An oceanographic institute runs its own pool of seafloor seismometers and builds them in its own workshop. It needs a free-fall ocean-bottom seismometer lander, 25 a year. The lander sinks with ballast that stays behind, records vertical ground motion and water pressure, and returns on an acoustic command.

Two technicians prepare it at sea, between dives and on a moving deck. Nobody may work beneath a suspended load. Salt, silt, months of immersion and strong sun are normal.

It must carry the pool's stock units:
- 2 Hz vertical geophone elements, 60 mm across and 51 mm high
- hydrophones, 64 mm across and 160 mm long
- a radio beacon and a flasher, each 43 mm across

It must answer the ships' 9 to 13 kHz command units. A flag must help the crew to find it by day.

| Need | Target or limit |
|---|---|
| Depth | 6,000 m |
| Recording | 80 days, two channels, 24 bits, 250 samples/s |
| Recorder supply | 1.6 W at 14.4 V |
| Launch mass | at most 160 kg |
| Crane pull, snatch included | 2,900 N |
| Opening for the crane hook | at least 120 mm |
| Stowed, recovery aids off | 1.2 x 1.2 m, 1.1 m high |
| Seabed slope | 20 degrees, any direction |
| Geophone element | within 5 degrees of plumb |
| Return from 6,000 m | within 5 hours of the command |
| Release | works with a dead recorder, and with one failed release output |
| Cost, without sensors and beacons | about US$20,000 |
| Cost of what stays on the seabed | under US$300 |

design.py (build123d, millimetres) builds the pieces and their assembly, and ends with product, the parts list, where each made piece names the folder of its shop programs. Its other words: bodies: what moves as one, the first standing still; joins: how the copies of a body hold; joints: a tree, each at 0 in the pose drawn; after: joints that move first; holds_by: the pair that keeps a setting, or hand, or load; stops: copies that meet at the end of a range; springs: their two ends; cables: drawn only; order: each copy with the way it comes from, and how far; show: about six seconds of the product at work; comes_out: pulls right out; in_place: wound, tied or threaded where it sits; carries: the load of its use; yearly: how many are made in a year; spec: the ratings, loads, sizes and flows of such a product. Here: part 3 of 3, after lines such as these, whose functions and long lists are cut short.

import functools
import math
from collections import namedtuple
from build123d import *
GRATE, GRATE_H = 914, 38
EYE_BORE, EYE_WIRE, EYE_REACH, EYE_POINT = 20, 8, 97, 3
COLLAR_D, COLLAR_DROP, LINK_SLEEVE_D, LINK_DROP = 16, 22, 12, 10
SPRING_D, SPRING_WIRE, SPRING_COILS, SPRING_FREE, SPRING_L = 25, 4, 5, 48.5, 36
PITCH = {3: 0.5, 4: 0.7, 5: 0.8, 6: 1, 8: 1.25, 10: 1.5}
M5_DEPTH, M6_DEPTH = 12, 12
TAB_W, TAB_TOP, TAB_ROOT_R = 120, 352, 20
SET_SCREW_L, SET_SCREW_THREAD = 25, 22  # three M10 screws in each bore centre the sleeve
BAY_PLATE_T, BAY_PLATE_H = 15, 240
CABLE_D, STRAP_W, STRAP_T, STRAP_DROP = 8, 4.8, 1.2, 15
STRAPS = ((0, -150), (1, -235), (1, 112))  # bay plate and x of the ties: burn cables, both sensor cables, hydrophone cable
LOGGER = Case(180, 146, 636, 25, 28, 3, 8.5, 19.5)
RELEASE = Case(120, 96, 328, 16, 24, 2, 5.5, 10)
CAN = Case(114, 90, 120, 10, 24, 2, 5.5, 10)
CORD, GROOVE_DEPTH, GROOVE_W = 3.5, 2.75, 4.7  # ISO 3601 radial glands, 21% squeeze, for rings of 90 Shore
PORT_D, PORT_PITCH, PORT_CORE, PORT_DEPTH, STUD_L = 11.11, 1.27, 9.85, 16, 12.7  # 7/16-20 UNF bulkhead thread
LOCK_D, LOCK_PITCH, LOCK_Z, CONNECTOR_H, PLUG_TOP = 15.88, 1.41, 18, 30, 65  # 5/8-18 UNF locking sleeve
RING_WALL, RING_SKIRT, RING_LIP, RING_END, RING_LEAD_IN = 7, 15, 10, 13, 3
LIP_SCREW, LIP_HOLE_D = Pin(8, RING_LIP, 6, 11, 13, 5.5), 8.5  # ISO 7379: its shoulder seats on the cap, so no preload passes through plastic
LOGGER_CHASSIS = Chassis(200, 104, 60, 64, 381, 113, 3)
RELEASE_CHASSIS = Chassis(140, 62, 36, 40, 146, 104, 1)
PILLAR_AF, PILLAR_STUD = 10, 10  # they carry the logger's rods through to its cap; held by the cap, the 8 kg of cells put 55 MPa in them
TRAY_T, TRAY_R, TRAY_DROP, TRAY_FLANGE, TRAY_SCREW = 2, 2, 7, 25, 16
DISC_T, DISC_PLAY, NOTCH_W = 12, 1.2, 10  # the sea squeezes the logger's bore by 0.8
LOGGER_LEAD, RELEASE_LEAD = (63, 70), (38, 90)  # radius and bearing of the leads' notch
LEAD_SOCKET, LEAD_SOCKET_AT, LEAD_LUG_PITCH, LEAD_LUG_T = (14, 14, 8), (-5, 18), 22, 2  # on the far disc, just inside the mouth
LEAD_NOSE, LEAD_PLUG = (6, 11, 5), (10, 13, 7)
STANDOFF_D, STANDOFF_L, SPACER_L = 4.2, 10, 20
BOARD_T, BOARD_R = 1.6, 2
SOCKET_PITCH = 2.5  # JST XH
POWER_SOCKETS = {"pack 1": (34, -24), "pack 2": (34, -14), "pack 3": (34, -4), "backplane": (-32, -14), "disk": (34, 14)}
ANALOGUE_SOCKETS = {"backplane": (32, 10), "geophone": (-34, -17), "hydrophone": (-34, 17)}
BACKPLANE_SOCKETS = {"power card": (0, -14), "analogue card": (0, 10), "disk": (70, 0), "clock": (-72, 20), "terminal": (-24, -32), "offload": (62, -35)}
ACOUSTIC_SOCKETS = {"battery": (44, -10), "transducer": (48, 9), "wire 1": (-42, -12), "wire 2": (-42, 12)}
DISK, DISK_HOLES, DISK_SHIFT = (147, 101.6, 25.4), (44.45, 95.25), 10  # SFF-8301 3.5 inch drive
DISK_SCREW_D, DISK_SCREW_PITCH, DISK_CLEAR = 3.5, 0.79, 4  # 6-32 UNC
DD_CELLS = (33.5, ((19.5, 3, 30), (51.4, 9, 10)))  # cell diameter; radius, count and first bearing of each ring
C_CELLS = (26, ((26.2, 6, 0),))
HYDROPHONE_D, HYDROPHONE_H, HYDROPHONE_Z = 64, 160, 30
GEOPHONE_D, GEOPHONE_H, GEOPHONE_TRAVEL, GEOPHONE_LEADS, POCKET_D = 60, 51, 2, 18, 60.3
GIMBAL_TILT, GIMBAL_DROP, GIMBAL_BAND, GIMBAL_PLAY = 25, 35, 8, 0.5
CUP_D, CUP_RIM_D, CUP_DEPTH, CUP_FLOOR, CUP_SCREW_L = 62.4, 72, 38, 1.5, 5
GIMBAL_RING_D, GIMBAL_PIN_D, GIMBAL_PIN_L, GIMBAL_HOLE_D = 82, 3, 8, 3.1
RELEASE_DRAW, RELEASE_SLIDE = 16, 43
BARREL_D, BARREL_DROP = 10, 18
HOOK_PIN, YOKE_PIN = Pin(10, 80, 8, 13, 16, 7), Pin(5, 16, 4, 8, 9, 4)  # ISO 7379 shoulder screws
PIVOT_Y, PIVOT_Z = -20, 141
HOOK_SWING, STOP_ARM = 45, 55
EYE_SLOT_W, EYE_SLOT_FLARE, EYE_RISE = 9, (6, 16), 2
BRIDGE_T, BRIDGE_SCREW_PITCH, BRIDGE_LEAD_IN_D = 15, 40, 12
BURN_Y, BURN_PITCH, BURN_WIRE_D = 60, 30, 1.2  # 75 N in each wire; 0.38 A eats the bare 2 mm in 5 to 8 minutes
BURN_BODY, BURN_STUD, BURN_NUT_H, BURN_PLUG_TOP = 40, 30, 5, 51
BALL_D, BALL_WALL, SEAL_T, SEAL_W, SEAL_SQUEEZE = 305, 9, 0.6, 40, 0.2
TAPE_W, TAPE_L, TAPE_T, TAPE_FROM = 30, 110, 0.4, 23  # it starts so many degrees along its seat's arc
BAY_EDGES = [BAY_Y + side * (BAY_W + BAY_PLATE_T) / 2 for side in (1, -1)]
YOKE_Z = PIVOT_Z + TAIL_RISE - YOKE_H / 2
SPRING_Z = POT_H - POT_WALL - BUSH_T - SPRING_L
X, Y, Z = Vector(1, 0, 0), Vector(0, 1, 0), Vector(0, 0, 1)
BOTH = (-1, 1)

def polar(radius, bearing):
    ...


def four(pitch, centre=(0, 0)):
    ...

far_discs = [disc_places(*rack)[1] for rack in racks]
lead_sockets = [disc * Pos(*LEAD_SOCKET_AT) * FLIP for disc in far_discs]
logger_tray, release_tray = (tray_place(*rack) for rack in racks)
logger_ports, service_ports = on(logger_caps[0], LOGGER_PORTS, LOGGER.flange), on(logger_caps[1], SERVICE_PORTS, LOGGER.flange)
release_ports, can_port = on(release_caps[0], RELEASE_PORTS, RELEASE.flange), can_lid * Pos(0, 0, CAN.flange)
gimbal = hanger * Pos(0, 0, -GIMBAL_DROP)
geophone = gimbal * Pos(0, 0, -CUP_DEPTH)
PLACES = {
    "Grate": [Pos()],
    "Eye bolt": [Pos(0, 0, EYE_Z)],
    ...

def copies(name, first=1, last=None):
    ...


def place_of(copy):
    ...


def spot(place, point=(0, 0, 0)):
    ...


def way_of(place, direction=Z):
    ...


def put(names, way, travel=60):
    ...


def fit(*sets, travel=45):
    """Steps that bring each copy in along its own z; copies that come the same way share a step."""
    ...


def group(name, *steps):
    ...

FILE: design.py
def made(name, material, finish):
    return {name: {"folder": name.lower().replace(" ", "_"), "material": material, "finish": finish}}


def bought(names, what, finish="stainless steel", material="stainless steel 316", **more):
    return {name: {"bought": what, "finish": finish, "material": material, **more} for name in names.split(", ")}


def thread(male, d, pitch, z0, z1, x=0, y=0):
    return {"male": male, "d": d, "pitch": pitch, "from": [x, y, z0], "to": [x, y, z1]}


def pin_thread(pin):
    return [thread(True, pin.thread, PITCH[pin.thread], -pin.grip, -pin.grip - pin.thread_l)]


def cable(d, finish, *stations, start="lander"):
    """Stations are (place, point, direction), each in that place's own frame; start is the body of the first."""
    return {"d": d, "finish": finish,
            "through": [["lander" if k else start, spot(place, point), way_of(place, way)] for k, (place, point, way) in enumerate(stations)]}


STAINLESS, ALLOY, ACETAL = "stainless steel 316", "aluminium 7075-T6", "acetal (POM)"
CAP_ALLOY = "aluminium 7075-T73"  # in T6 the sea can crack the root of a cap's flange
WHITE, BLACK, BRIGHT, DARK_GREY = "#ebe6dc plastic", "#17181a plastic", "stainless steel", "#44484a paint"
STUD = [thread(True, PORT_D, PORT_PITCH, 0, -STUD_L)]
LOCKING = [thread(False, LOCK_D, LOCK_PITCH, LOCK_Z, CONNECTOR_H)]
GEOPHONE = "geophone element L-22, 2 Hz vertical, moving coil on its own springs"
BURN_WIRE = "burn wire link 18 V 1 A, nylon-coated 316 with 2 mm bare, swaged eye, potted M10 stud with cathode sleeve and two contacts"
FLOAT = f"glass float {BALL_D} mm, evacuated, sealed with butyl and tape, 6700 m"
STROBE = "xenon flasher 43 x 500 with its own cells and pressure switch, 7300 m"
FLAG = "recovery flag on a fibreglass staff"
LEAD_PAIR = "latching wire-to-wire connector, 8 ways, 600 V, keyed, socket with fixing lugs"
ANCHOR = ["Grate-1", "Spring pot-1", "Spring bush-1", "Tension spring-1", *copies("Anchor key"), *copies("Anchor guide")]
MOVING = {
    "link": ["Eye bolt-1", "Link sleeve-1", "Tension washer-1", "Tension nut-1"],
    "hook": ["Hook-1"],
    "yoke": ["Yoke-1", "Burn eye-1", *copies("Yoke pin"), *copies("Yoke nut")],
    "gimbal ring": ["Gimbal ring-1", *copies("Gimbal pin")],
    "gimbal cup": ["Gimbal cup-1", "Geophone-1", *copies("Element screw")],
    "seismic mass": ["Geophone mass-1"],
}
INSERTS = {"Logger retainer-1": copies("Retainer insert", 1, 4), "Logger retainer-2": copies("Retainer insert", 5, 8),
           "Stop ring-1": copies("Retainer insert", 9, 11), "Release retainer-1": copies("Retainer insert", 12)}
FRAME = Pos()


def retained(*rings, travel=170):
    """Steps that press the inserts into each ring, and put it in its place."""
    return sum((group(ring.lower(), fit(ring, INSERTS[ring], travel=20)) + put(f"@{ring.lower()}", way_of(place_of(ring)), travel) for ring in rings), [])


def plugged(plug):
    return [{"put": [plug], "path": [way_of(place_of(plug), X * 8), [60, 0, 0]]}]


def socket(board, sockets, name, way, floor=1):
    return place_of(f"{board}-1"), (*sockets[name], BOARD_T + floor), Z * way

def inward(port, case):
    """From the back of a bulkhead connector through its cap."""
    return (port, (0, 0, -STUD_L), -Z), (port, (0, 0, -case.flange - case.spigot), -Z)


def flute(tray, lead, *stations, aside=0):
    """Past the cells and through the discs, toward the boards."""
    across, up = polar(*lead)
    return [(tray, (x, aside - across, up + TRAY_DROP), -X) for x in stations]


def pack_leads(tray, lead, chassis, k, cells, board_socket):
    """The plus and minus lead of pack k, from the two cells beside the flute to pins 1 and 2 of the socket."""
    board, middle, way = board_socket
    radius, count, _ = cells[1][-1]
    x = chassis.length / 2 + DISC_T + k * chassis.pack_l + 30
    tabs = [Vector(polar(radius, lead[1] + side * 180 / count)) for side in BOTH]
    tabs = [cell + (Vector(polar(*lead)) - cell).normalized() * cells[0] / 2 for cell in tabs]
    return [cable(1.6, colour, (tray, (x, -tab.X, tab.Y + TRAY_DROP), -X), *flute(tray, lead, x - 22, chassis.length / 2 - 1, aside=pin),
                  (board, tuple(Vector(middle) + Y * pin), way))
            for tab, colour, pin in zip(tabs, (RED, "black plastic"), (-SOCKET_PITCH / 2, SOCKET_PITCH / 2))]


def along(place, *stations):
    return [(place, point, Vector(way).normalized()) for point, way in stations]


def plug_tail(k, aside):
    return lead_sockets[k], (LEAD_SOCKET[0] / 2 + LEAD_PLUG[0], aside, LEAD_SOCKET[2] / 2), -X


def tied(strap, lane):
    """Along a bay plate's edge, under a tie."""
    plate, middle = STRAPS[strap]
    return [(FRAME, (middle + x, BAY_EDGES[plate] + lane * CABLE_D / 2, BAY_PLATE_H + CABLE_D / 2), -X) for x in (5, -5)]


RUBBER, RED, GREY = "black rubber", "red plastic", "grey plastic"
CABLES = [
    cable(CABLE_D, RUBBER, (can_port, (0, 0, PLUG_TOP), Z), *along(FRAME, ((-178, -6, 264), (-0.45, -1, 0))), *tied(1, 1),
          *along(FRAME, ((-293, -62, 252), -X), ((-325, -62, 252), -X), ((-470, -85, 268), (-1, -0.3, 0)),
                 ((-565, -150, 240), (0, -1, -0.7)), ((-500, -197, 197), X)), (logger_ports[0], (0, 0, PLUG_TOP), -Z)),
    cable(CABLE_D, RUBBER, (place_of("Hydrophone-1"), (0, 0, HYDROPHONE_H), Z),
          *along(FRAME, ((162, -10, 245), (-0.4, -1, 0.2))), *tied(2, -1), *along(FRAME, ((0, -64, 245), -X), ((-120, -47, 245), -X)), *tied(1, -1),
          *along(FRAME, ((-293, -71, 248), -X), ((-325, -71, 248), -X), ((-470, -80, 252), -X), ((-545, -118, 224), (0, -1, -0.7)), ((-490, -153, 197), X)),
          (logger_ports[1], (0, 0, PLUG_TOP), -Z)),
    *(cable(CABLE_D, RUBBER, (wire, (0, 0, BURN_PLUG_TOP), Z),
            *along(FRAME, ((15 * k - 24, 77 + 4 * k, 303), (-1, 0.6, 0)), ((-85, 91 + 5 * k, 268), (-1, 0, -0.9))), *tied(0, k),
            *along(FRAME, ((-205 - 3 * k, 64 + 4 * k, 240), (-1, -1, -0.5)), ((-240, 35 + 5 * k, 190), (-0.3, -0.3, -1)), ((-288, 25 + 5 * k, 150), -X),
                   ((-325, 25 + 5 * k, 150), -X), ((-410, 110, 150 - 10 * k), Y), ((-330, 200 + 20 * k, 150 - 20 * k), X)),
            (port, (0, 0, PLUG_TOP), -Z)) for k, wire, port in zip(BOTH, PLACES["Burn wire"], release_ports)),
    *(cable(0.6, RED, *along(geophone, ((k * GEOPHONE_LEADS, 0, GEOPHONE_H), Z), ((k * 12, k * 12, GEOPHONE_H + 9), (-k, k, 0.3)),
                             ((-k * 6, k * 12, GEOPHONE_H + 11), (-k, -k, 0.2)), ((0, k * 2, GEOPHONE_H + 19), Z)),
            (can_port, (0, k * 2, -STUD_L), Z), start="gimbal cup") for k in BOTH),  # limp leads, with a loop for the gimbal's swing
    *(cable(2.5, GREY, *inward(port, LOGGER), socket("Analogue card", ANALOGUE_SOCKETS, name, -1))
      for port, name in zip(logger_ports, ("geophone", "hydrophone"))),
    cable(2, GREY, *inward(logger_ports[4], LOGGER),
          *along(logger_tray, ((-85, 30, -40), (0, 1, 0.4)), ((-76, 59, -8), Z), ((-72, 42, 23), -Y)), socket("Backplane", BACKPLANE_SOCKETS, "clock", -1)),
    # The leads of each far cap lie in a loop of 200 mm or more, and are plugged in at the mouth with the cap held off.
    cable(2, GREY, (lead_sockets[0], (-LEAD_SOCKET[0] / 2, 2, LEAD_SOCKET[2] / 2), -X),
          *along(far_discs[0], ((-27, 30, -4), Y), ((8, 55, -7), (1, 0.45, 0))), *flute(logger_tray, LOGGER_LEAD, 462, 98),
          *along(logger_tray, ((30, -42, 52), (-1, 0, -0.1)), ((-14, -46, 34), -Z), ((-24, -40, 22), (-0.4, 1, -0.5))),
          socket("Backplane", BACKPLANE_SOCKETS, "terminal", -1)),
    cable(2.5, GREY, (lead_sockets[0], (-LEAD_SOCKET[0] / 2, -2, LEAD_SOCKET[2] / 2), -X),
          *along(far_discs[0], ((-22, 30, -4), Y), ((10, 51, -8), (1, 0.45, 0))), *flute(logger_tray, LOGGER_LEAD, 462, 98, aside=-3.4),
          *along(logger_tray, ((74, -38, 54), (-1, -0.6, -0.7)), ((63, -50, 33), -Z), ((62, -42, 23), (0, 1, -0.4))),
          socket("Backplane", BACKPLANE_SOCKETS, "offload", -1)),
    cable(2, GREY, *inward(service_ports[0], LOGGER),
          *along(far_discs[0], ((32, 35, -11), (-1, 1, 0)), ((0, 44, -12), -X), ((-33, 8, -7), -Y), ((0, -36, -4), X), ((34, -2, -4), Y)), plug_tail(0, 2)),
    cable(2.5, GREY, *inward(service_ports[1], LOGGER),
          *along(far_discs[0], ((-47, 8, -8), (-0.2, -1, 0.1)), ((0, -48, -4), X), ((46, -4, -4), Y)), plug_tail(0, -2)),
    *(lead for k in range(LOGGER_CHASSIS.packs)
      for lead in pack_leads(logger_tray, LOGGER_LEAD, LOGGER_CHASSIS, k, DD_CELLS, socket("Power card", POWER_SOCKETS, f"pack {k + 1}", -1))),
    cable(3, RED, socket("Power card", POWER_SOCKETS, "backplane", 1), *along(logger_tray, ((16, -14, 42), Z), ((6, -14, 52), -X), ((-3, -14, 42), -Z)),
          socket("Backplane", BACKPLANE_SOCKETS, "power card", -1)),
    cable(1.5, GREY, socket("Analogue card", ANALOGUE_SOCKETS, "backplane", 1), *along(logger_tray, ((-14, 10, 42), Z), ((-7, 10, 49), X), ((0, 10, 42), -Z)),
          socket("Backplane", BACKPLANE_SOCKETS, "analogue card", -1)),
    cable(3, RED, socket("Power card", POWER_SOCKETS, "disk", 1),
          *along(logger_tray, ((80, 30, 52), Y), ((80, 45, 34), -Z), ((80, 60, 4), -Z), ((80, 46, -11), -Y), ((66, 32, -9), -X), ((59, 32, -9), -X))),
    cable(1.3, GREY, socket("Backplane", BACKPLANE_SOCKETS, "disk", 1),
          *along(logger_tray, ((70, -15, 25), -Y), ((72, -42, 24), -Y), ((78, -59, 4), -Z), ((80, -42, -10), Y), ((66, -12, -9), -X), ((59, -12, -9), -X))),
    *pack_leads(release_tray, RELEASE_LEAD, RELEASE_CHASSIS, 0, C_CELLS, socket("Acoustic board", ACOUSTIC_SOCKETS, "battery", -1)),
    cable(2, GREY, (lead_sockets[1], (-LEAD_SOCKET[0] / 2, 0, LEAD_SOCKET[2] / 2), -X),
          *along(far_discs[1], ((-21, 27, -5), Y), ((-9, 38, -7), X)), *flute(release_tray, RELEASE_LEAD, 197, 69),
          socket("Acoustic board", ACOUSTIC_SOCKETS, "transducer", -1, floor=5)),
    cable(2, GREY, *inward(place_of("Transducer-1"), RELEASE),
          *along(far_discs[1], ((8, 0, -5), X), ((17, -9, -4), -Y), ((3, -19, -4), -X), ((-10, -6, -4), Y), ((-18, 4, -4), -X),
                 ((-27, -6, -4), -Y), ((0, -28, -4), X), ((27, 0, -4), Y)), plug_tail(1, 0)),
    *(cable(2, RED, *inward(port, RELEASE), *along(release_tray, ((-61, 26 * k, 17), Z), ((-52, 18 * k, 27), (1, -0.8 * k, 0))),
            socket("Acoustic board", ACOUSTIC_SOCKETS, f"wire {n}", -1)) for n, k, port in zip((1, 2), BOTH, release_ports)),
]

product = {
    "name": "Short-period ocean-bottom seismometer",
    "yearly": 25,
    "pieces": {
        **made("Side plate", "HDPE", WHITE),
        **made("End plate", "HDPE", WHITE),
        **made("Bay plate", "HDPE", WHITE),
        **made("Angle", STAINLESS, BRIGHT),
        **made("Socket plate", STAINLESS, BRIGHT),
        **made("Leg socket", STAINLESS, BRIGHT),
        **made("Logger sleeve", "PVC", BLACK),
        **made("Release sleeve", "PVC", BLACK),
        **made("Logger retainer", "HDPE", WHITE),
        **made("Release retainer", "HDPE", WHITE),
        **made("Centring ring", "HDPE", WHITE),
        **made("Stop ring", "HDPE", WHITE),
        **made("Logger tube", ALLOY, DARK_GREY),
        **made("Sensor cap", CAP_ALLOY, "#1261a8 paint"),
        **made("Service cap", CAP_ALLOY, "#1261a8 paint"),
        **made("Release tube", ALLOY, DARK_GREY),
        **made("Burn cap", CAP_ALLOY, "#c00d24 paint"),
        **made("Transducer cap", CAP_ALLOY, "#c00d24 paint"),
        **made("Geophone can", ALLOY, DARK_GREY),
        **made("Can lid", CAP_ALLOY, DARK_GREY),
        **made("Gimbal hanger", "brass C260", "brass"),
        **made("Gimbal ring", "brass C360", "brass"),
        **made("Gimbal cup", "brass C360", "brass"),
        **made("Logger tray", "aluminium 5052-H32", "aluminium"),
        **made("Release tray", "aluminium 5052-H32", "aluminium"),
        **made("Logger disc", ACETAL, BLACK),
        **made("Release disc", ACETAL, BLACK),
        **made("Backplane", "FR4", "green plastic"),
        **made("Analogue card", "FR4", "green plastic"),
        **made("Power card", "FR4", "green plastic"),
        **made("Acoustic board", "FR4", "green plastic"),
        **made("Geophone mount", "HDPE", WHITE),
        **made("Hydrophone mount", "HDPE", WHITE),
        **made("Cheek", ACETAL, BLACK),
        **made("Bridge", ACETAL, BLACK),
        **made("Draw bar", STAINLESS, BRIGHT),
        **made("Release beam", STAINLESS, BRIGHT),
        **made("Hook", STAINLESS, BRIGHT),
        **made("Eye guide", ACETAL, WHITE),
        **made("Yoke", ACETAL, WHITE),
        **made("Anchor key", "mild steel S235", "#3a3c3e paint"),
        **made("Anchor guide", "mild steel S235", "#3a3c3e paint"),
        **made("Spring pot", "mild steel S235", "#3a3c3e paint"),
        **made("Spring bush", ACETAL, WHITE),
        **made("Link sleeve", STAINLESS, BRIGHT),
        **made("Tension spring", "stainless steel 304", BRIGHT),
        **made("Float shell", "ASA", "#e8bb08 plastic"),  # a resin that keeps its yellow and its gloss in the sun, and takes the tape
        **made("Bail leg", STAINLESS, BRIGHT),
        **made("Bail tie", STAINLESS, BRIGHT),
        **made("Bail foot", STAINLESS, BRIGHT),
        **made("Apex", STAINLESS, BRIGHT),
        **made("Lifting ring", STAINLESS, BRIGHT),
        **made("Beacon mast", STAINLESS, BRIGHT),
        **made("Flag socket", STAINLESS, BRIGHT),
        **made("Beacon clamp", "phenolic laminate", "#8d7450 plastic"),
        **bought("Beam washer, Bay washer, End washer, Side washer, Leg washer, Beacon washer", "ISO7089 M6"),
        **bought("Draw washer", "ISO7089 M8"),
        **bought("Flange washer, Clamp washer, Mount washer", "large washer ISO 7093 M6"),
        **bought("Tension washer", "large washer ISO 7093 M8"),
        # Bolts that go into tapped steel are fitted with thread-locking compound; those undone after each dive, with PTFE paste.
        **bought("Bay bolt", "ISO4017 M6x25"),
        **bought("Side bolt", "ISO4017 M6x30"),
        **bought("Beam bolt, End bolt, Mount bolt", "ISO4017 M6x35"),
        **bought("Ear bolt", "ISO4017 M6x40"),
        **bought("Short leg bolt", "ISO4017 M6x50"),
        **bought("Leg bolt", "ISO4017 M6x55"),
        **bought("Beacon bolt", "ISO4017 M6x70"),
        **bought("Clamp bolt", "ISO4017 M6x120"),
        **bought("Draw bolt", "ISO4017 M8x50"),
        **bought("Barrel nut", f"slotted cross dowel M6, {BARREL_D} x {BAY_PLATE_T}", threads=[thread(False, 6, PITCH[6], BARREL_D / 2, -BARREL_D / 2)]),
        **bought("Clamp spring", "disc springs DIN 2093 18 x 6.2 x 0.8, stack of four in series, 6 free"),
        **bought("Flange bolt", "ISO7380 M6x20"),
        **bought("Clamp nut, Flange nut, Beacon nut", "ISO7040 M6"),
        **bought("Tension nut, Pin nut", "ISO7040 M8"),
        **bought("Flag nut, Yoke nut", "ISO10511 M4"),
        **bought("Rod nut", "self-locking flange nut DIN 6927 M6", threads=[thread(False, 6, PITCH[6], 0, 7.3)]),
        **bought("Burn nut", "ISO4035 M10"),
        **bought("Cap screw, Anode screw, Draw bar screw", "ISO4762 M5x20"),
        **bought("Bridge screw", "ISO4762 M5x25"),
        **bought("Long cap screw", "ISO4762 M5x30"),
        **bought("Tray screw, Hanger screw", "ISO4762 M5x12"),
        **bought("Flag screw", "ISO4762 M4x35"),
        **bought("Set screw", f"ISO4026 M10x{SET_SCREW_L}"),
        **bought("Dog screw", "dog point set screw ISO 4028 M10 x 30", threads=[thread(True, 10, PITCH[10], 0, -SET_SCREW_L)]),
        **bought("Board screw", "ISO7045 M3x6"),
        **bought("Lug screw", "ISO7045 M3x10"),
        **bought("Nylon screw", "ISO7045 M8x20", WHITE, "PA6"),
        **bought("Lip screw", "shoulder screw ISO 7379 8 x 10", threads=pin_thread(LIP_SCREW)),
        **bought("Retainer insert", "flanged, knurled press-in insert M8", threads=[thread(False, 8, PITCH[8], -RING_WALL, 1)]),
        **bought("Element screw", f"ISO4026 M3x{CUP_SCREW_L}"),
        **bought("Gimbal pin", f"ISO2338 {GIMBAL_PIN_D}x{GIMBAL_PIN_L}"),
        **bought("Standoff", f"STANDOFF M3x{STANDOFF_L}"),
        **bought("Logger rod", f"ROD M6x{LOGGER_CHASSIS.rod_l}"),
        **bought("Release rod", f"ROD M6x{RELEASE_CHASSIS.rod_l}"),
        **bought("Logger seal", f"O-ring {LOGGER.bore - 2 * CORD:g} x {CORD}, NBR 90 Shore", "black rubber", "rubber NBR"),
        **bought("Release seal", f"O-ring {RELEASE.bore - 2 * CORD:g} x {CORD}, NBR 90 Shore", "black rubber", "rubber NBR"),
        **bought("Can seal", f"O-ring {CAN.bore - 2 * CORD:g} x {CORD}, NBR 90 Shore", "black rubber", "rubber NBR"),
        **bought("Disk screw", "pan head screw 6-32 UNC x 6", threads=[thread(True, DISK_SCREW_D, DISK_SCREW_PITCH, 0, -6)]),
        **bought("Card spacer", f"hexagon spacer M3 x {SPACER_L}, male-female", "brass", "brass C360",
                 threads=[thread(True, 3, PITCH[3], 0, -6), thread(False, 3, PITCH[3], SPACER_L, SPACER_L - 7)]),
        **bought("Pillar", f"hexagon spacer M6 x {LOGGER_CHASSIS.length}, male-female", "aluminium", "aluminium 6061-T6", threads=[
            thread(True, 6, PITCH[6], 0, -PILLAR_STUD), thread(False, 6, PITCH[6], LOGGER_CHASSIS.length, LOGGER_CHASSIS.length - M6_DEPTH)]),
        **bought("Shoulder screw", "shoulder screw ISO 7379 10 x 80", threads=pin_thread(HOOK_PIN)),
        **bought("Yoke pin", "shoulder screw ISO 7379 5 x 16", threads=pin_thread(YOKE_PIN)),
        **bought("Cable tie", "cable tie 4.8 x 160", BLACK, "PA6", flexible=True),
        **bought("Eye bolt", "forged eye bolt M8 x 75 with cone point", threads=[thread(True, 8, PITCH[8], -EYE_REACH / 2, -EYE_REACH)]),
        **bought("Grate", "welded steel bar grating 38 x 3, panel 914 x 914", "#3a3c3e paint", "mild steel S235"),
        **bought("Anode", "zinc anode 24 x 10", "zinc", "zinc"),
        **bought("Bulkhead connector", "underwater bulkhead connector, 4 contacts, 7/16-20 with face seal", grams=50,
                 threads=STUD + [thread(True, LOCK_D, LOCK_PITCH, LOCK_Z - 4, CONNECTOR_H)]),
        **bought("Cable plug", "underwater cable plug, 4 pins, keyed, with locking sleeve", "#c8501e plastic", "rubber CR", grams=22, threads=LOCKING),
        **bought("Burn plug", "underwater cable plug, 2 contacts, with M10 locking sleeve", "black rubber", "rubber CR", grams=10,
                 threads=[thread(False, 10, PITCH[10], BRIDGE_T + BURN_NUT_H, BURN_STUD)]),
        **bought("Dummy plug", "underwater dummy plug with locking sleeve", "black rubber", "rubber CR", grams=18, threads=LOCKING),
        **bought("Relief valve", "subsea relief and purge valve 7/16-20 with face seal, opens at 0.7 bar inside, 7500 m", threads=STUD),
        **bought("Lead socket, Lead plug", LEAD_PAIR, WHITE, "PA6"),
        **bought("Transducer", "acoustic transducer 9 to 13 kHz, potted piezoceramic", "black rubber", "TPU", grams=750, threads=STUD),
        **bought("Hydrophone", "deep-sea hydrophone with preamplifier 5 V, 50 mHz upward, moulded lead", BLACK, ACETAL, grams=900),
        **bought("Geophone", GEOPHONE, "zinc steel", "mild steel S235", grams=353),
        **bought("Geophone mass", GEOPHONE, "copper", "copper", grams=73),
        **bought("Burn wire", BURN_WIRE, grams=45, threads=[thread(True, 10, PITCH[10], 0, BURN_STUD)]),
        **bought("Burn eye", BURN_WIRE),
        # Two channels of 24 bits at 250 Hz fill 10.4 GB in 80 days, and 13.1 GB by the time the cells are spent.
        **bought("Disk", "ATA hard disk 3.5 inch, 30 GB, 12 V and 5 V", "aluminium", "aluminium A380", grams=600,
                 threads=[thread(False, DISK_SCREW_D, DISK_SCREW_PITCH, 0, -6, x, y) for x, y in four(DISK_HOLES)]),
        **bought("Logger battery", "primary lithium battery 14.4 V 90 Ah, 12 DD cells with fuse and diode protection", "#d9d4c4 plastic", "stainless steel 304", grams=2400),
        **bought("Release battery", "alkaline battery 18 V 8 Ah, 12 C cells with lead", "#27509b plastic", "steel DC01", grams=860),
        **bought("Hemisphere", FLOAT, "clear", "glass", grams=2760),
        **bought("Float seal", FLOAT, "black rubber", "rubber", grams=30),
        **bought("Reflective strip", f"self-adhesive SOLAS reflective tape {TAPE_W} x {TAPE_L}", "#c9ced8 plastic", "PET", flexible=True),
        **bought("Radio beacon", "VHF radio beacon 43 mm with whip antenna, its own cells and pressure switch, 7300 m", DARK_GREY, "aluminium 6061-T6", grams=1650),
        **bought("Strobe", STROBE, DARK_GREY, "aluminium 6061-T6", grams=1550),
        **bought("Strobe lamp", STROBE, "chrome", "glass", grams=45),
        **bought("Strobe lens", STROBE, "clear", "glass", grams=105),
        **bought("Flag staff", FLAG, "#c4c5a0 plastic", "PBT-GF30", grams=290),
        **bought("Flag", FLAG, "#f0361e plastic", "fabric", grams=45),
    },
    "bodies": {
        "anchor": ANCHOR,
        "lander": [copy for name in PLACES for copy in copies(name) if copy not in sum(MOVING.values(), ANCHOR)],
        **MOVING,
    },
    "joins": [  # fillet welds, made in jigs: MAG on the anchor, TIG on stainless
        *([piece, "Grate-1", "weld"] for piece in ("Spring pot-1", *copies("Anchor key"), *copies("Anchor guide"))),
        *([f"Leg socket-{k}", f"Socket plate-{k}", "weld"] for k in range(1, 5)),
        *([f"Bail leg-{k}", other, "weld"] for k in range(1, 5) for other in ("Apex-1", f"Bail foot-{k}", f"Bail tie-{k}", f"Bail tie-{(k - 2) % 4 + 1}")),
        ["Lifting ring-1", "Apex-1", "weld"],
        ["Beacon mast-1", "Bail leg-1", "weld"],
        ["Flag socket-1", "Beacon mast-1", "weld"],
        *([standoff, "Logger tray-1", "press"] for standoff in copies("Standoff", 1, 8)),
        *([standoff, "Release tray-1", "press"] for standoff in copies("Standoff", 9)),
        *([insert, ring, "press"] for ring, inserts in INSERTS.items() for insert in inserts),
        *([pin, "Gimbal ring-1", "press"] for pin in copies("Gimbal pin")),
        ["Geophone mount-1", "Geophone can-1", "clamp"],
        ["Hydrophone mount-1", "Hydrophone-1", "clamp"],
        *([clamp, beacon, "clamp"] for clamp in copies("Beacon clamp") for beacon in ("Radio beacon-1", "Strobe-1")),
        *([strip, "Float shell-2", "glue"] for strip in copies("Reflective strip")),  # the tape's own acrylic adhesive, rolled onto the degreased seat
        *([f"Cable tie-{k}", f"Bay plate-{plate + 1}", "tie"] for k, (plate, _) in enumerate(STRAPS, 1)),
    ],
    "joints": [
        # Once off the keys the lander rises free, through up to 6,000 m of water
        {"name": "ascent", "type": "slide", "on": "anchor", "moves": "lander", "at": spot(FRAME), "axis": list(Z), "range": [0, 400],
         "comes_out": True, "holds_by": "load", "after": {"yoke": 90, "hook": HOOK_SWING}},
        {"name": "hook", "type": "hinge", "on": "lander", "moves": "hook", "at": spot(FRAME, (0, PIVOT_Y, PIVOT_Z)), "axis": list(-X),
         "range": [0, HOOK_SWING], "after": {"yoke": 90}, "holds_by": ["Hook-1", "Yoke-1"]},
        # Wire 1 parts here and the yoke falls about the eye of wire 2; if wire 2 parts, it falls the other way
        {"name": "yoke", "type": "hinge", "on": "lander", "moves": "yoke", "at": spot(FRAME, (BURN_PITCH / 2, BURN_Y, YOKE_Z)), "axis": list(-Y),
         "range": [0, 90], "holds_by": ["Burn eye-1", "Burn wire-1"]},
        # Once its collar is on the bush, the spent link drops onto the floor of the pot
        {"name": "link", "type": "slide", "on": "anchor", "moves": "link", "at": spot(FRAME), "axis": list(Z), "range": [-LINK_DROP, EYE_RISE],
         "after": {"yoke": 90, "hook": HOOK_SWING}, "holds_by": ["Eye bolt-1", "Hook-1"]},
        {"name": "gimbal roll", "type": "hinge", "on": "lander", "moves": "gimbal ring", "at": spot(gimbal), "axis": list(X),
         "range": [-GIMBAL_TILT, GIMBAL_TILT], "holds_by": "load"},
        {"name": "gimbal pitch", "type": "hinge", "on": "gimbal ring", "moves": "gimbal cup", "at": spot(gimbal), "axis": list(Y),
         "range": [-GIMBAL_TILT, GIMBAL_TILT], "holds_by": "load"},
        {"name": "geophone", "type": "slide", "on": "gimbal cup", "moves": "seismic mass", "at": spot(place_of("Geophone mass-1")), "axis": list(Z),
         "range": [-GEOPHONE_TRAVEL, GEOPHONE_TRAVEL], "holds_by": "load"},
    ],
    "springs": [{"copy": "Tension spring-1", "from": ["link", spot(FRAME, (0, 0, SPRING_Z))], "to": ["anchor", spot(FRAME, (0, 0, SPRING_Z + SPRING_L))]}],
    "stops": [
        {"joint": "ascent", "at": 0, "between": ["End plate-1", "Grate-1"]},
        {"joint": "hook", "at": HOOK_SWING, "between": ["Hook-1", "Shoulder screw-2"]},
        {"joint": "hook", "at": 0, "between": ["Hook-1", "Eye bolt-1"]},
        {"joint": "link", "at": -LINK_DROP, "between": ["Eye bolt-1", "Spring bush-1"]},
        {"joint": "link", "at": EYE_RISE, "between": ["Eye bolt-1", "Eye guide-1"]},
        *({"joint": f"gimbal {axis}", "at": end * GIMBAL_TILT, "between": ["Gimbal cup-1", "Geophone can-1"]} for axis in ("roll", "pitch") for end in BOTH),
        *({"joint": "geophone", "at": end * GEOPHONE_TRAVEL, "between": ["Geophone mass-1", "Geophone-1"]} for end in BOTH),
    ],
    # Rails. Logger: three lithium packs, 14.4 V, 4 A fuse, to the power card, which gives a standing 5 V (60 mA) to the backplane and the
    # analogue card, and switched 12 V (1.8 A at spin-up) and 5 V (0.35 A) to the disk.
    # The hydrophone takes 2 mA of the standing rail through 150 ohms, and 33 mA if its cable is shorted.
    # Release: its own alkaline pack, 18 V, to the acoustic board. The receiver and decoder have a 0.5 A fuse; the pinger has a slow
    # 0.75 A fuse of its own, and its transformer puts 250 V peak on the transducer for a reply.
    # Geophone and hydrophone: rubber cables to the sensor cap, leads to J1 and J2 of the analogue card. Transducer: lead to J2 of the acoustic board.
    # Burn wires: 18 V, 0.38 A each from Q12 and Q22, each behind 6.6 ohms and its own 0.75 A fuse, by two-core cables that return from
    # their cathode sleeves. The beacons carry their own cells.
    # Deck ports, each on its own lead to the backplane: clock (RS-232 and the second's tick) J5, terminal (RS-232) J6, disk (USB 2.0) J8.
    "cables": CABLES,
    "order": sum([
        group("geophone",
              fit("Geophone can-1"),
              group("lid",
                    fit("Can lid-1", "Bulkhead connector-10", "Anode-5", "Anode screw-5"), put("Can seal-1", -Z), put("Can seal-2", -Z),
                    put("Gimbal hanger-1", -Z), fit(copies("Hanger screw")),
                    group("gimbal", fit("Gimbal cup-1", ["Geophone-1", "Geophone mass-1"], copies("Element screw"), "Gimbal ring-1", copies("Gimbal pin", 1, 2))),
                    put("@gimbal", -Z), fit(copies("Gimbal pin", 3))),
              put("@lid", Z, 120), fit(copies("Cap screw", 9), "Cable plug-5")),
        group("release",
              fit("Cheek-1", copies("Shoulder screw"), travel=110),
              group("link", fit("Eye bolt-1"), *(put(name, -Z, 80) for name in ("Link sleeve-1", "Spring bush-1", "Tension spring-1")),
                    fit("Tension washer-1", "Tension nut-1")),
              group("latch", fit("Hook-1"), [{"put": ["@link"], "path": [[0, 14, 0], [0, 0, -60]]}]),
              *(put(name, X, 110) for name in ("Eye guide-1", "@latch", "Eye guide-2", "Cheek-2")), fit(copies("Pin nut")),
              group("bridge", fit("Bridge-1"), put("Draw bar-1", -Z), fit(copies("Draw bar screw"))),
              put("@bridge", Z), fit(copies("Bridge screw")),
              group("burn set", fit("Yoke-1", *([f"Burn wire-{k}", f"Burn eye-{k}"] for k in (1, 2)), copies("Yoke pin"), copies("Yoke nut"))),
              put("@burn set", -Z, 190), fit(copies("Burn nut"))),
        put("Bay plate-1", Z), put("Barrel nut-1", Y),
        put(["Geophone mount-1", "Hydrophone mount-1"], -Y), fit(copies("Mount washer", 1, 2), copies("Mount bolt", 1, 2)),
        put("@geophone", Z, 240), put("Hydrophone-1", Z, 220),
        fit(copies("Clamp washer"), copies("Clamp bolt"), copies("Clamp spring"), copies("Clamp nut"), travel=130),
        put("Bay plate-2", -Y), put("Barrel nut-2", -Y), fit(copies("Mount washer", 3), copies("Mount bolt", 3)),
        put(copies("Angle", 1, 4), -X), put(copies("Angle", 5, 8), X), fit(copies("Bay washer"), copies("Bay bolt")),
        put("End plate-1", -X), put("End plate-2", X), put(copies("Angle", 9, 12), -Y, 80), put(copies("Angle", 13), Y, 80),
        *(group(f"socket {k}", put(f"Socket plate-{k}", Z), fit(f"Leg socket-{k}")) for k in range(1, 5)),
        put("@socket 2", Z, 100), put("@socket 4", Z, 100), fit(copies("End washer"), copies("End bolt")),
        put("Logger sleeve-1", X, 850), put("Release sleeve-1", X, 700), fit(copies("Dog screw"), copies("Set screw"), travel=100),
        group("logger",
              fit("Sensor cap-1", copies("Bulkhead connector", 1, 5), "Anode-1", "Anode screw-1"), put("Logger seal-1", X), put("Logger seal-2", X),
              fit(copies("Pillar")),
              group("logger tray", fit("Logger tray-1"), put(copies("Standoff", 1, 8), -Z), put("Logger disc-1", X), fit(copies("Tray screw", 3, 4))),
              put("@logger tray", X, 220), fit(copies("Tray screw", 1, 2)),
              *(put(name, X, 380) for name in (copies("Logger rod"), *copies("Logger battery"), "Logger disc-2")),
              fit(copies("Rod nut", 1, 3), "Lead socket-1", copies("Lug screw", 1, 2)), put("Disk-1", -Y, 130),
              [{"put": [screw], "path": [[0, 0, 15], way_of(logger_tray, Y * math.copysign(40, y))]}
               for screw, (_, y) in zip(copies("Disk screw"), four(DISK_HOLES))],
              fit("Backplane-1", copies("Card spacer"), "Analogue card-1", "Power card-1", copies("Board screw", 1, 8), travel=110),
              put("Logger tube-1", X, 660), fit(copies("Long cap screw", 1, 4)), plugged("Lead plug-1"),
              group("service cap", fit("Service cap-1", copies("Bulkhead connector", 6, 7), "Anode-2", "Anode screw-2"),
                    put("Logger seal-3", -X), put("Logger seal-4", -X)),
              put("@service cap", X), fit(copies("Long cap screw", 5), "Relief valve-1", copies("Dummy plug")),
              retained(*copies("Logger retainer")), fit(copies("Lip screw", 1, 4), travel=140)),
        group("acoustic unit",
              fit("Burn cap-1", copies("Bulkhead connector", 8, 9), "Anode-3", "Anode screw-3"), put("Release seal-1", X), put("Release seal-2", X),
              group("release chassis",
                    fit("Release disc-1", copies("Release rod"), copies("Rod nut", 7, 9), travel=160),
                    put("Release battery-1", X, 140), put("Release disc-2", X), fit(copies("Rod nut", 4, 6), "Lead socket-2", copies("Lug screw", 3)),
                    group("release tray", fit("Release tray-1"), put(copies("Standoff", 9), way_of(release_tray, -Z))),
                    put("@release tray", -X), fit(copies("Tray screw", 7))),
              put("@release chassis", X), fit(copies("Tray screw", 5, 6)), fit("Acoustic board-1", copies("Board screw", 9), travel=80),
              put("Release tube-1", X, 350), fit(copies("Cap screw", 1, 4)), plugged("Lead plug-2"),
              group("transducer cap", fit("Transducer cap-1", "Anode-4", "Anode screw-4", "Relief valve-2", "Transducer-1"),
                    put("Release seal-3", -X), put("Release seal-4", -X)),
              put("@transducer cap", X), fit(copies("Cap screw", 5, 8), "Centring ring-1"),
              retained("Release retainer-1"), fit(copies("Lip screw", 5), travel=140)),
        retained("Stop ring-1", travel=300), fit(copies("Nylon screw", 9, 11), travel=30),
        fit(copies("Side plate")), put("@socket 1", Z, 100), put("@socket 3", Z, 100), fit(copies("Side washer"), copies("Side bolt")),
        # From here on the steps are those of every launch. The loaded frame is set on its anchor, which lies flat on deck.
        put("@logger", X, 960), put("@acoustic unit", X, 620), fit(copies("Nylon screw", 1, 8) + copies("Nylon screw", 12), travel=30),
        fit(copies("Cable plug", 1, 4), travel=300),
        group("anchor", fit("Grate-1", "Spring pot-1"), put(copies("Anchor key") + copies("Anchor guide"), Z)),
        put("@anchor", -Z, 120),
        [{"put": ["@release"], "path": [[0, 0, -RELEASE_DRAW], [RELEASE_SLIDE, 0, 0], [0, 0, TAB_TOP]]}],
        fit("Release beam-1", copies("Beam washer"), copies("Beam bolt"), "Draw washer-1", "Draw bolt-1", copies("Burn plug"), travel=170),
        [{"put": [tie], "in_place": "tied"} for tie in copies("Cable tie")],
        group("bail",
              fit("Apex-1"), *(put(leg, way_of(place_of(leg), Y)) for leg in copies("Bail leg")), fit(copies("Bail tie")), put("Lifting ring-1", Z),
              put(copies("Bail foot"), -Z, 190), put("Beacon mast-1", Y), put("Flag socket-1", Z, 100)),
        group("float pack",
              put("Float shell-1", Z),
              *(group(f"float {k}", fit(f"Hemisphere-{2 * k - 1}", f"Hemisphere-{2 * k}"), [{"put": [f"Float seal-{k}"], "in_place": "wound"}])
                + put(f"@float {k}", Z, 200) for k in range(1, 5)),
              put("Float shell-2", Z, 200), put("@bail", Z, 350), fit(copies("Flange washer"), copies("Flange bolt"), copies("Flange nut")),
              *(put(strip, way_of(place_of(strip), X)) for strip in copies("Reflective strip"))),
        put("@float pack", Z, 120), fit(copies("Leg washer"), copies("Short leg bolt"), copies("Leg bolt"), travel=75),
        group("beacons",
              fit("Radio beacon-1"), put(copies("Beacon clamp"), -Z, 160), put(["Strobe-1", "Strobe lamp-1", "Strobe lens-1"], Z, 160),
              fit(copies("Beacon washer", 1, 4), copies("Ear bolt"), copies("Beacon nut"), travel=85)),
        put("@beacons", Y, 100), fit(copies("Beacon washer", 5), copies("Beacon bolt"), travel=85),
        put(["Flag staff-1", "Flag-1"], Z, 100), fit("Flag screw-1", "Flag nut-1"),
    ], []),
    "show": [
        {"move": {"gimbal roll": 15, "gimbal pitch": -15}, "seconds": 0.3},
        {"move": {"gimbal roll": 0, "gimbal pitch": 0}, "seconds": 0.4},
        {"move": {"geophone": 1.5}, "seconds": 0.25},
        {"move": {"geophone": -1.5}, "seconds": 0.25},
        {"move": {"geophone": 0}, "seconds": 0.25},
        {"move": {"yoke": 90}, "seconds": 0.6},
        {"move": {"hook": HOOK_SWING}, "seconds": 0.6},
        {"move": {"link": -LINK_DROP}, "seconds": 0.2},
        {"move": {"ascent": 400}, "seconds": 2.5},
        {"light": True, "seconds": 1},
    ],
    "carries": [{"on": ["Hook-1"], "newtons": 600}],  # the tension of the link, twice the anchor's weight
    "spec": {
        "grams": 139000,
        "size": [960, GRATE, None], "volts": 14.4, "watts": 1.6, "run_hours": 80 * 24,
        "loads": [{"on": "Lifting ring-1", "newtons": 2900, "way": list(Z)}],  # the whole unit on the crane, snatched at 2 g
    },
}
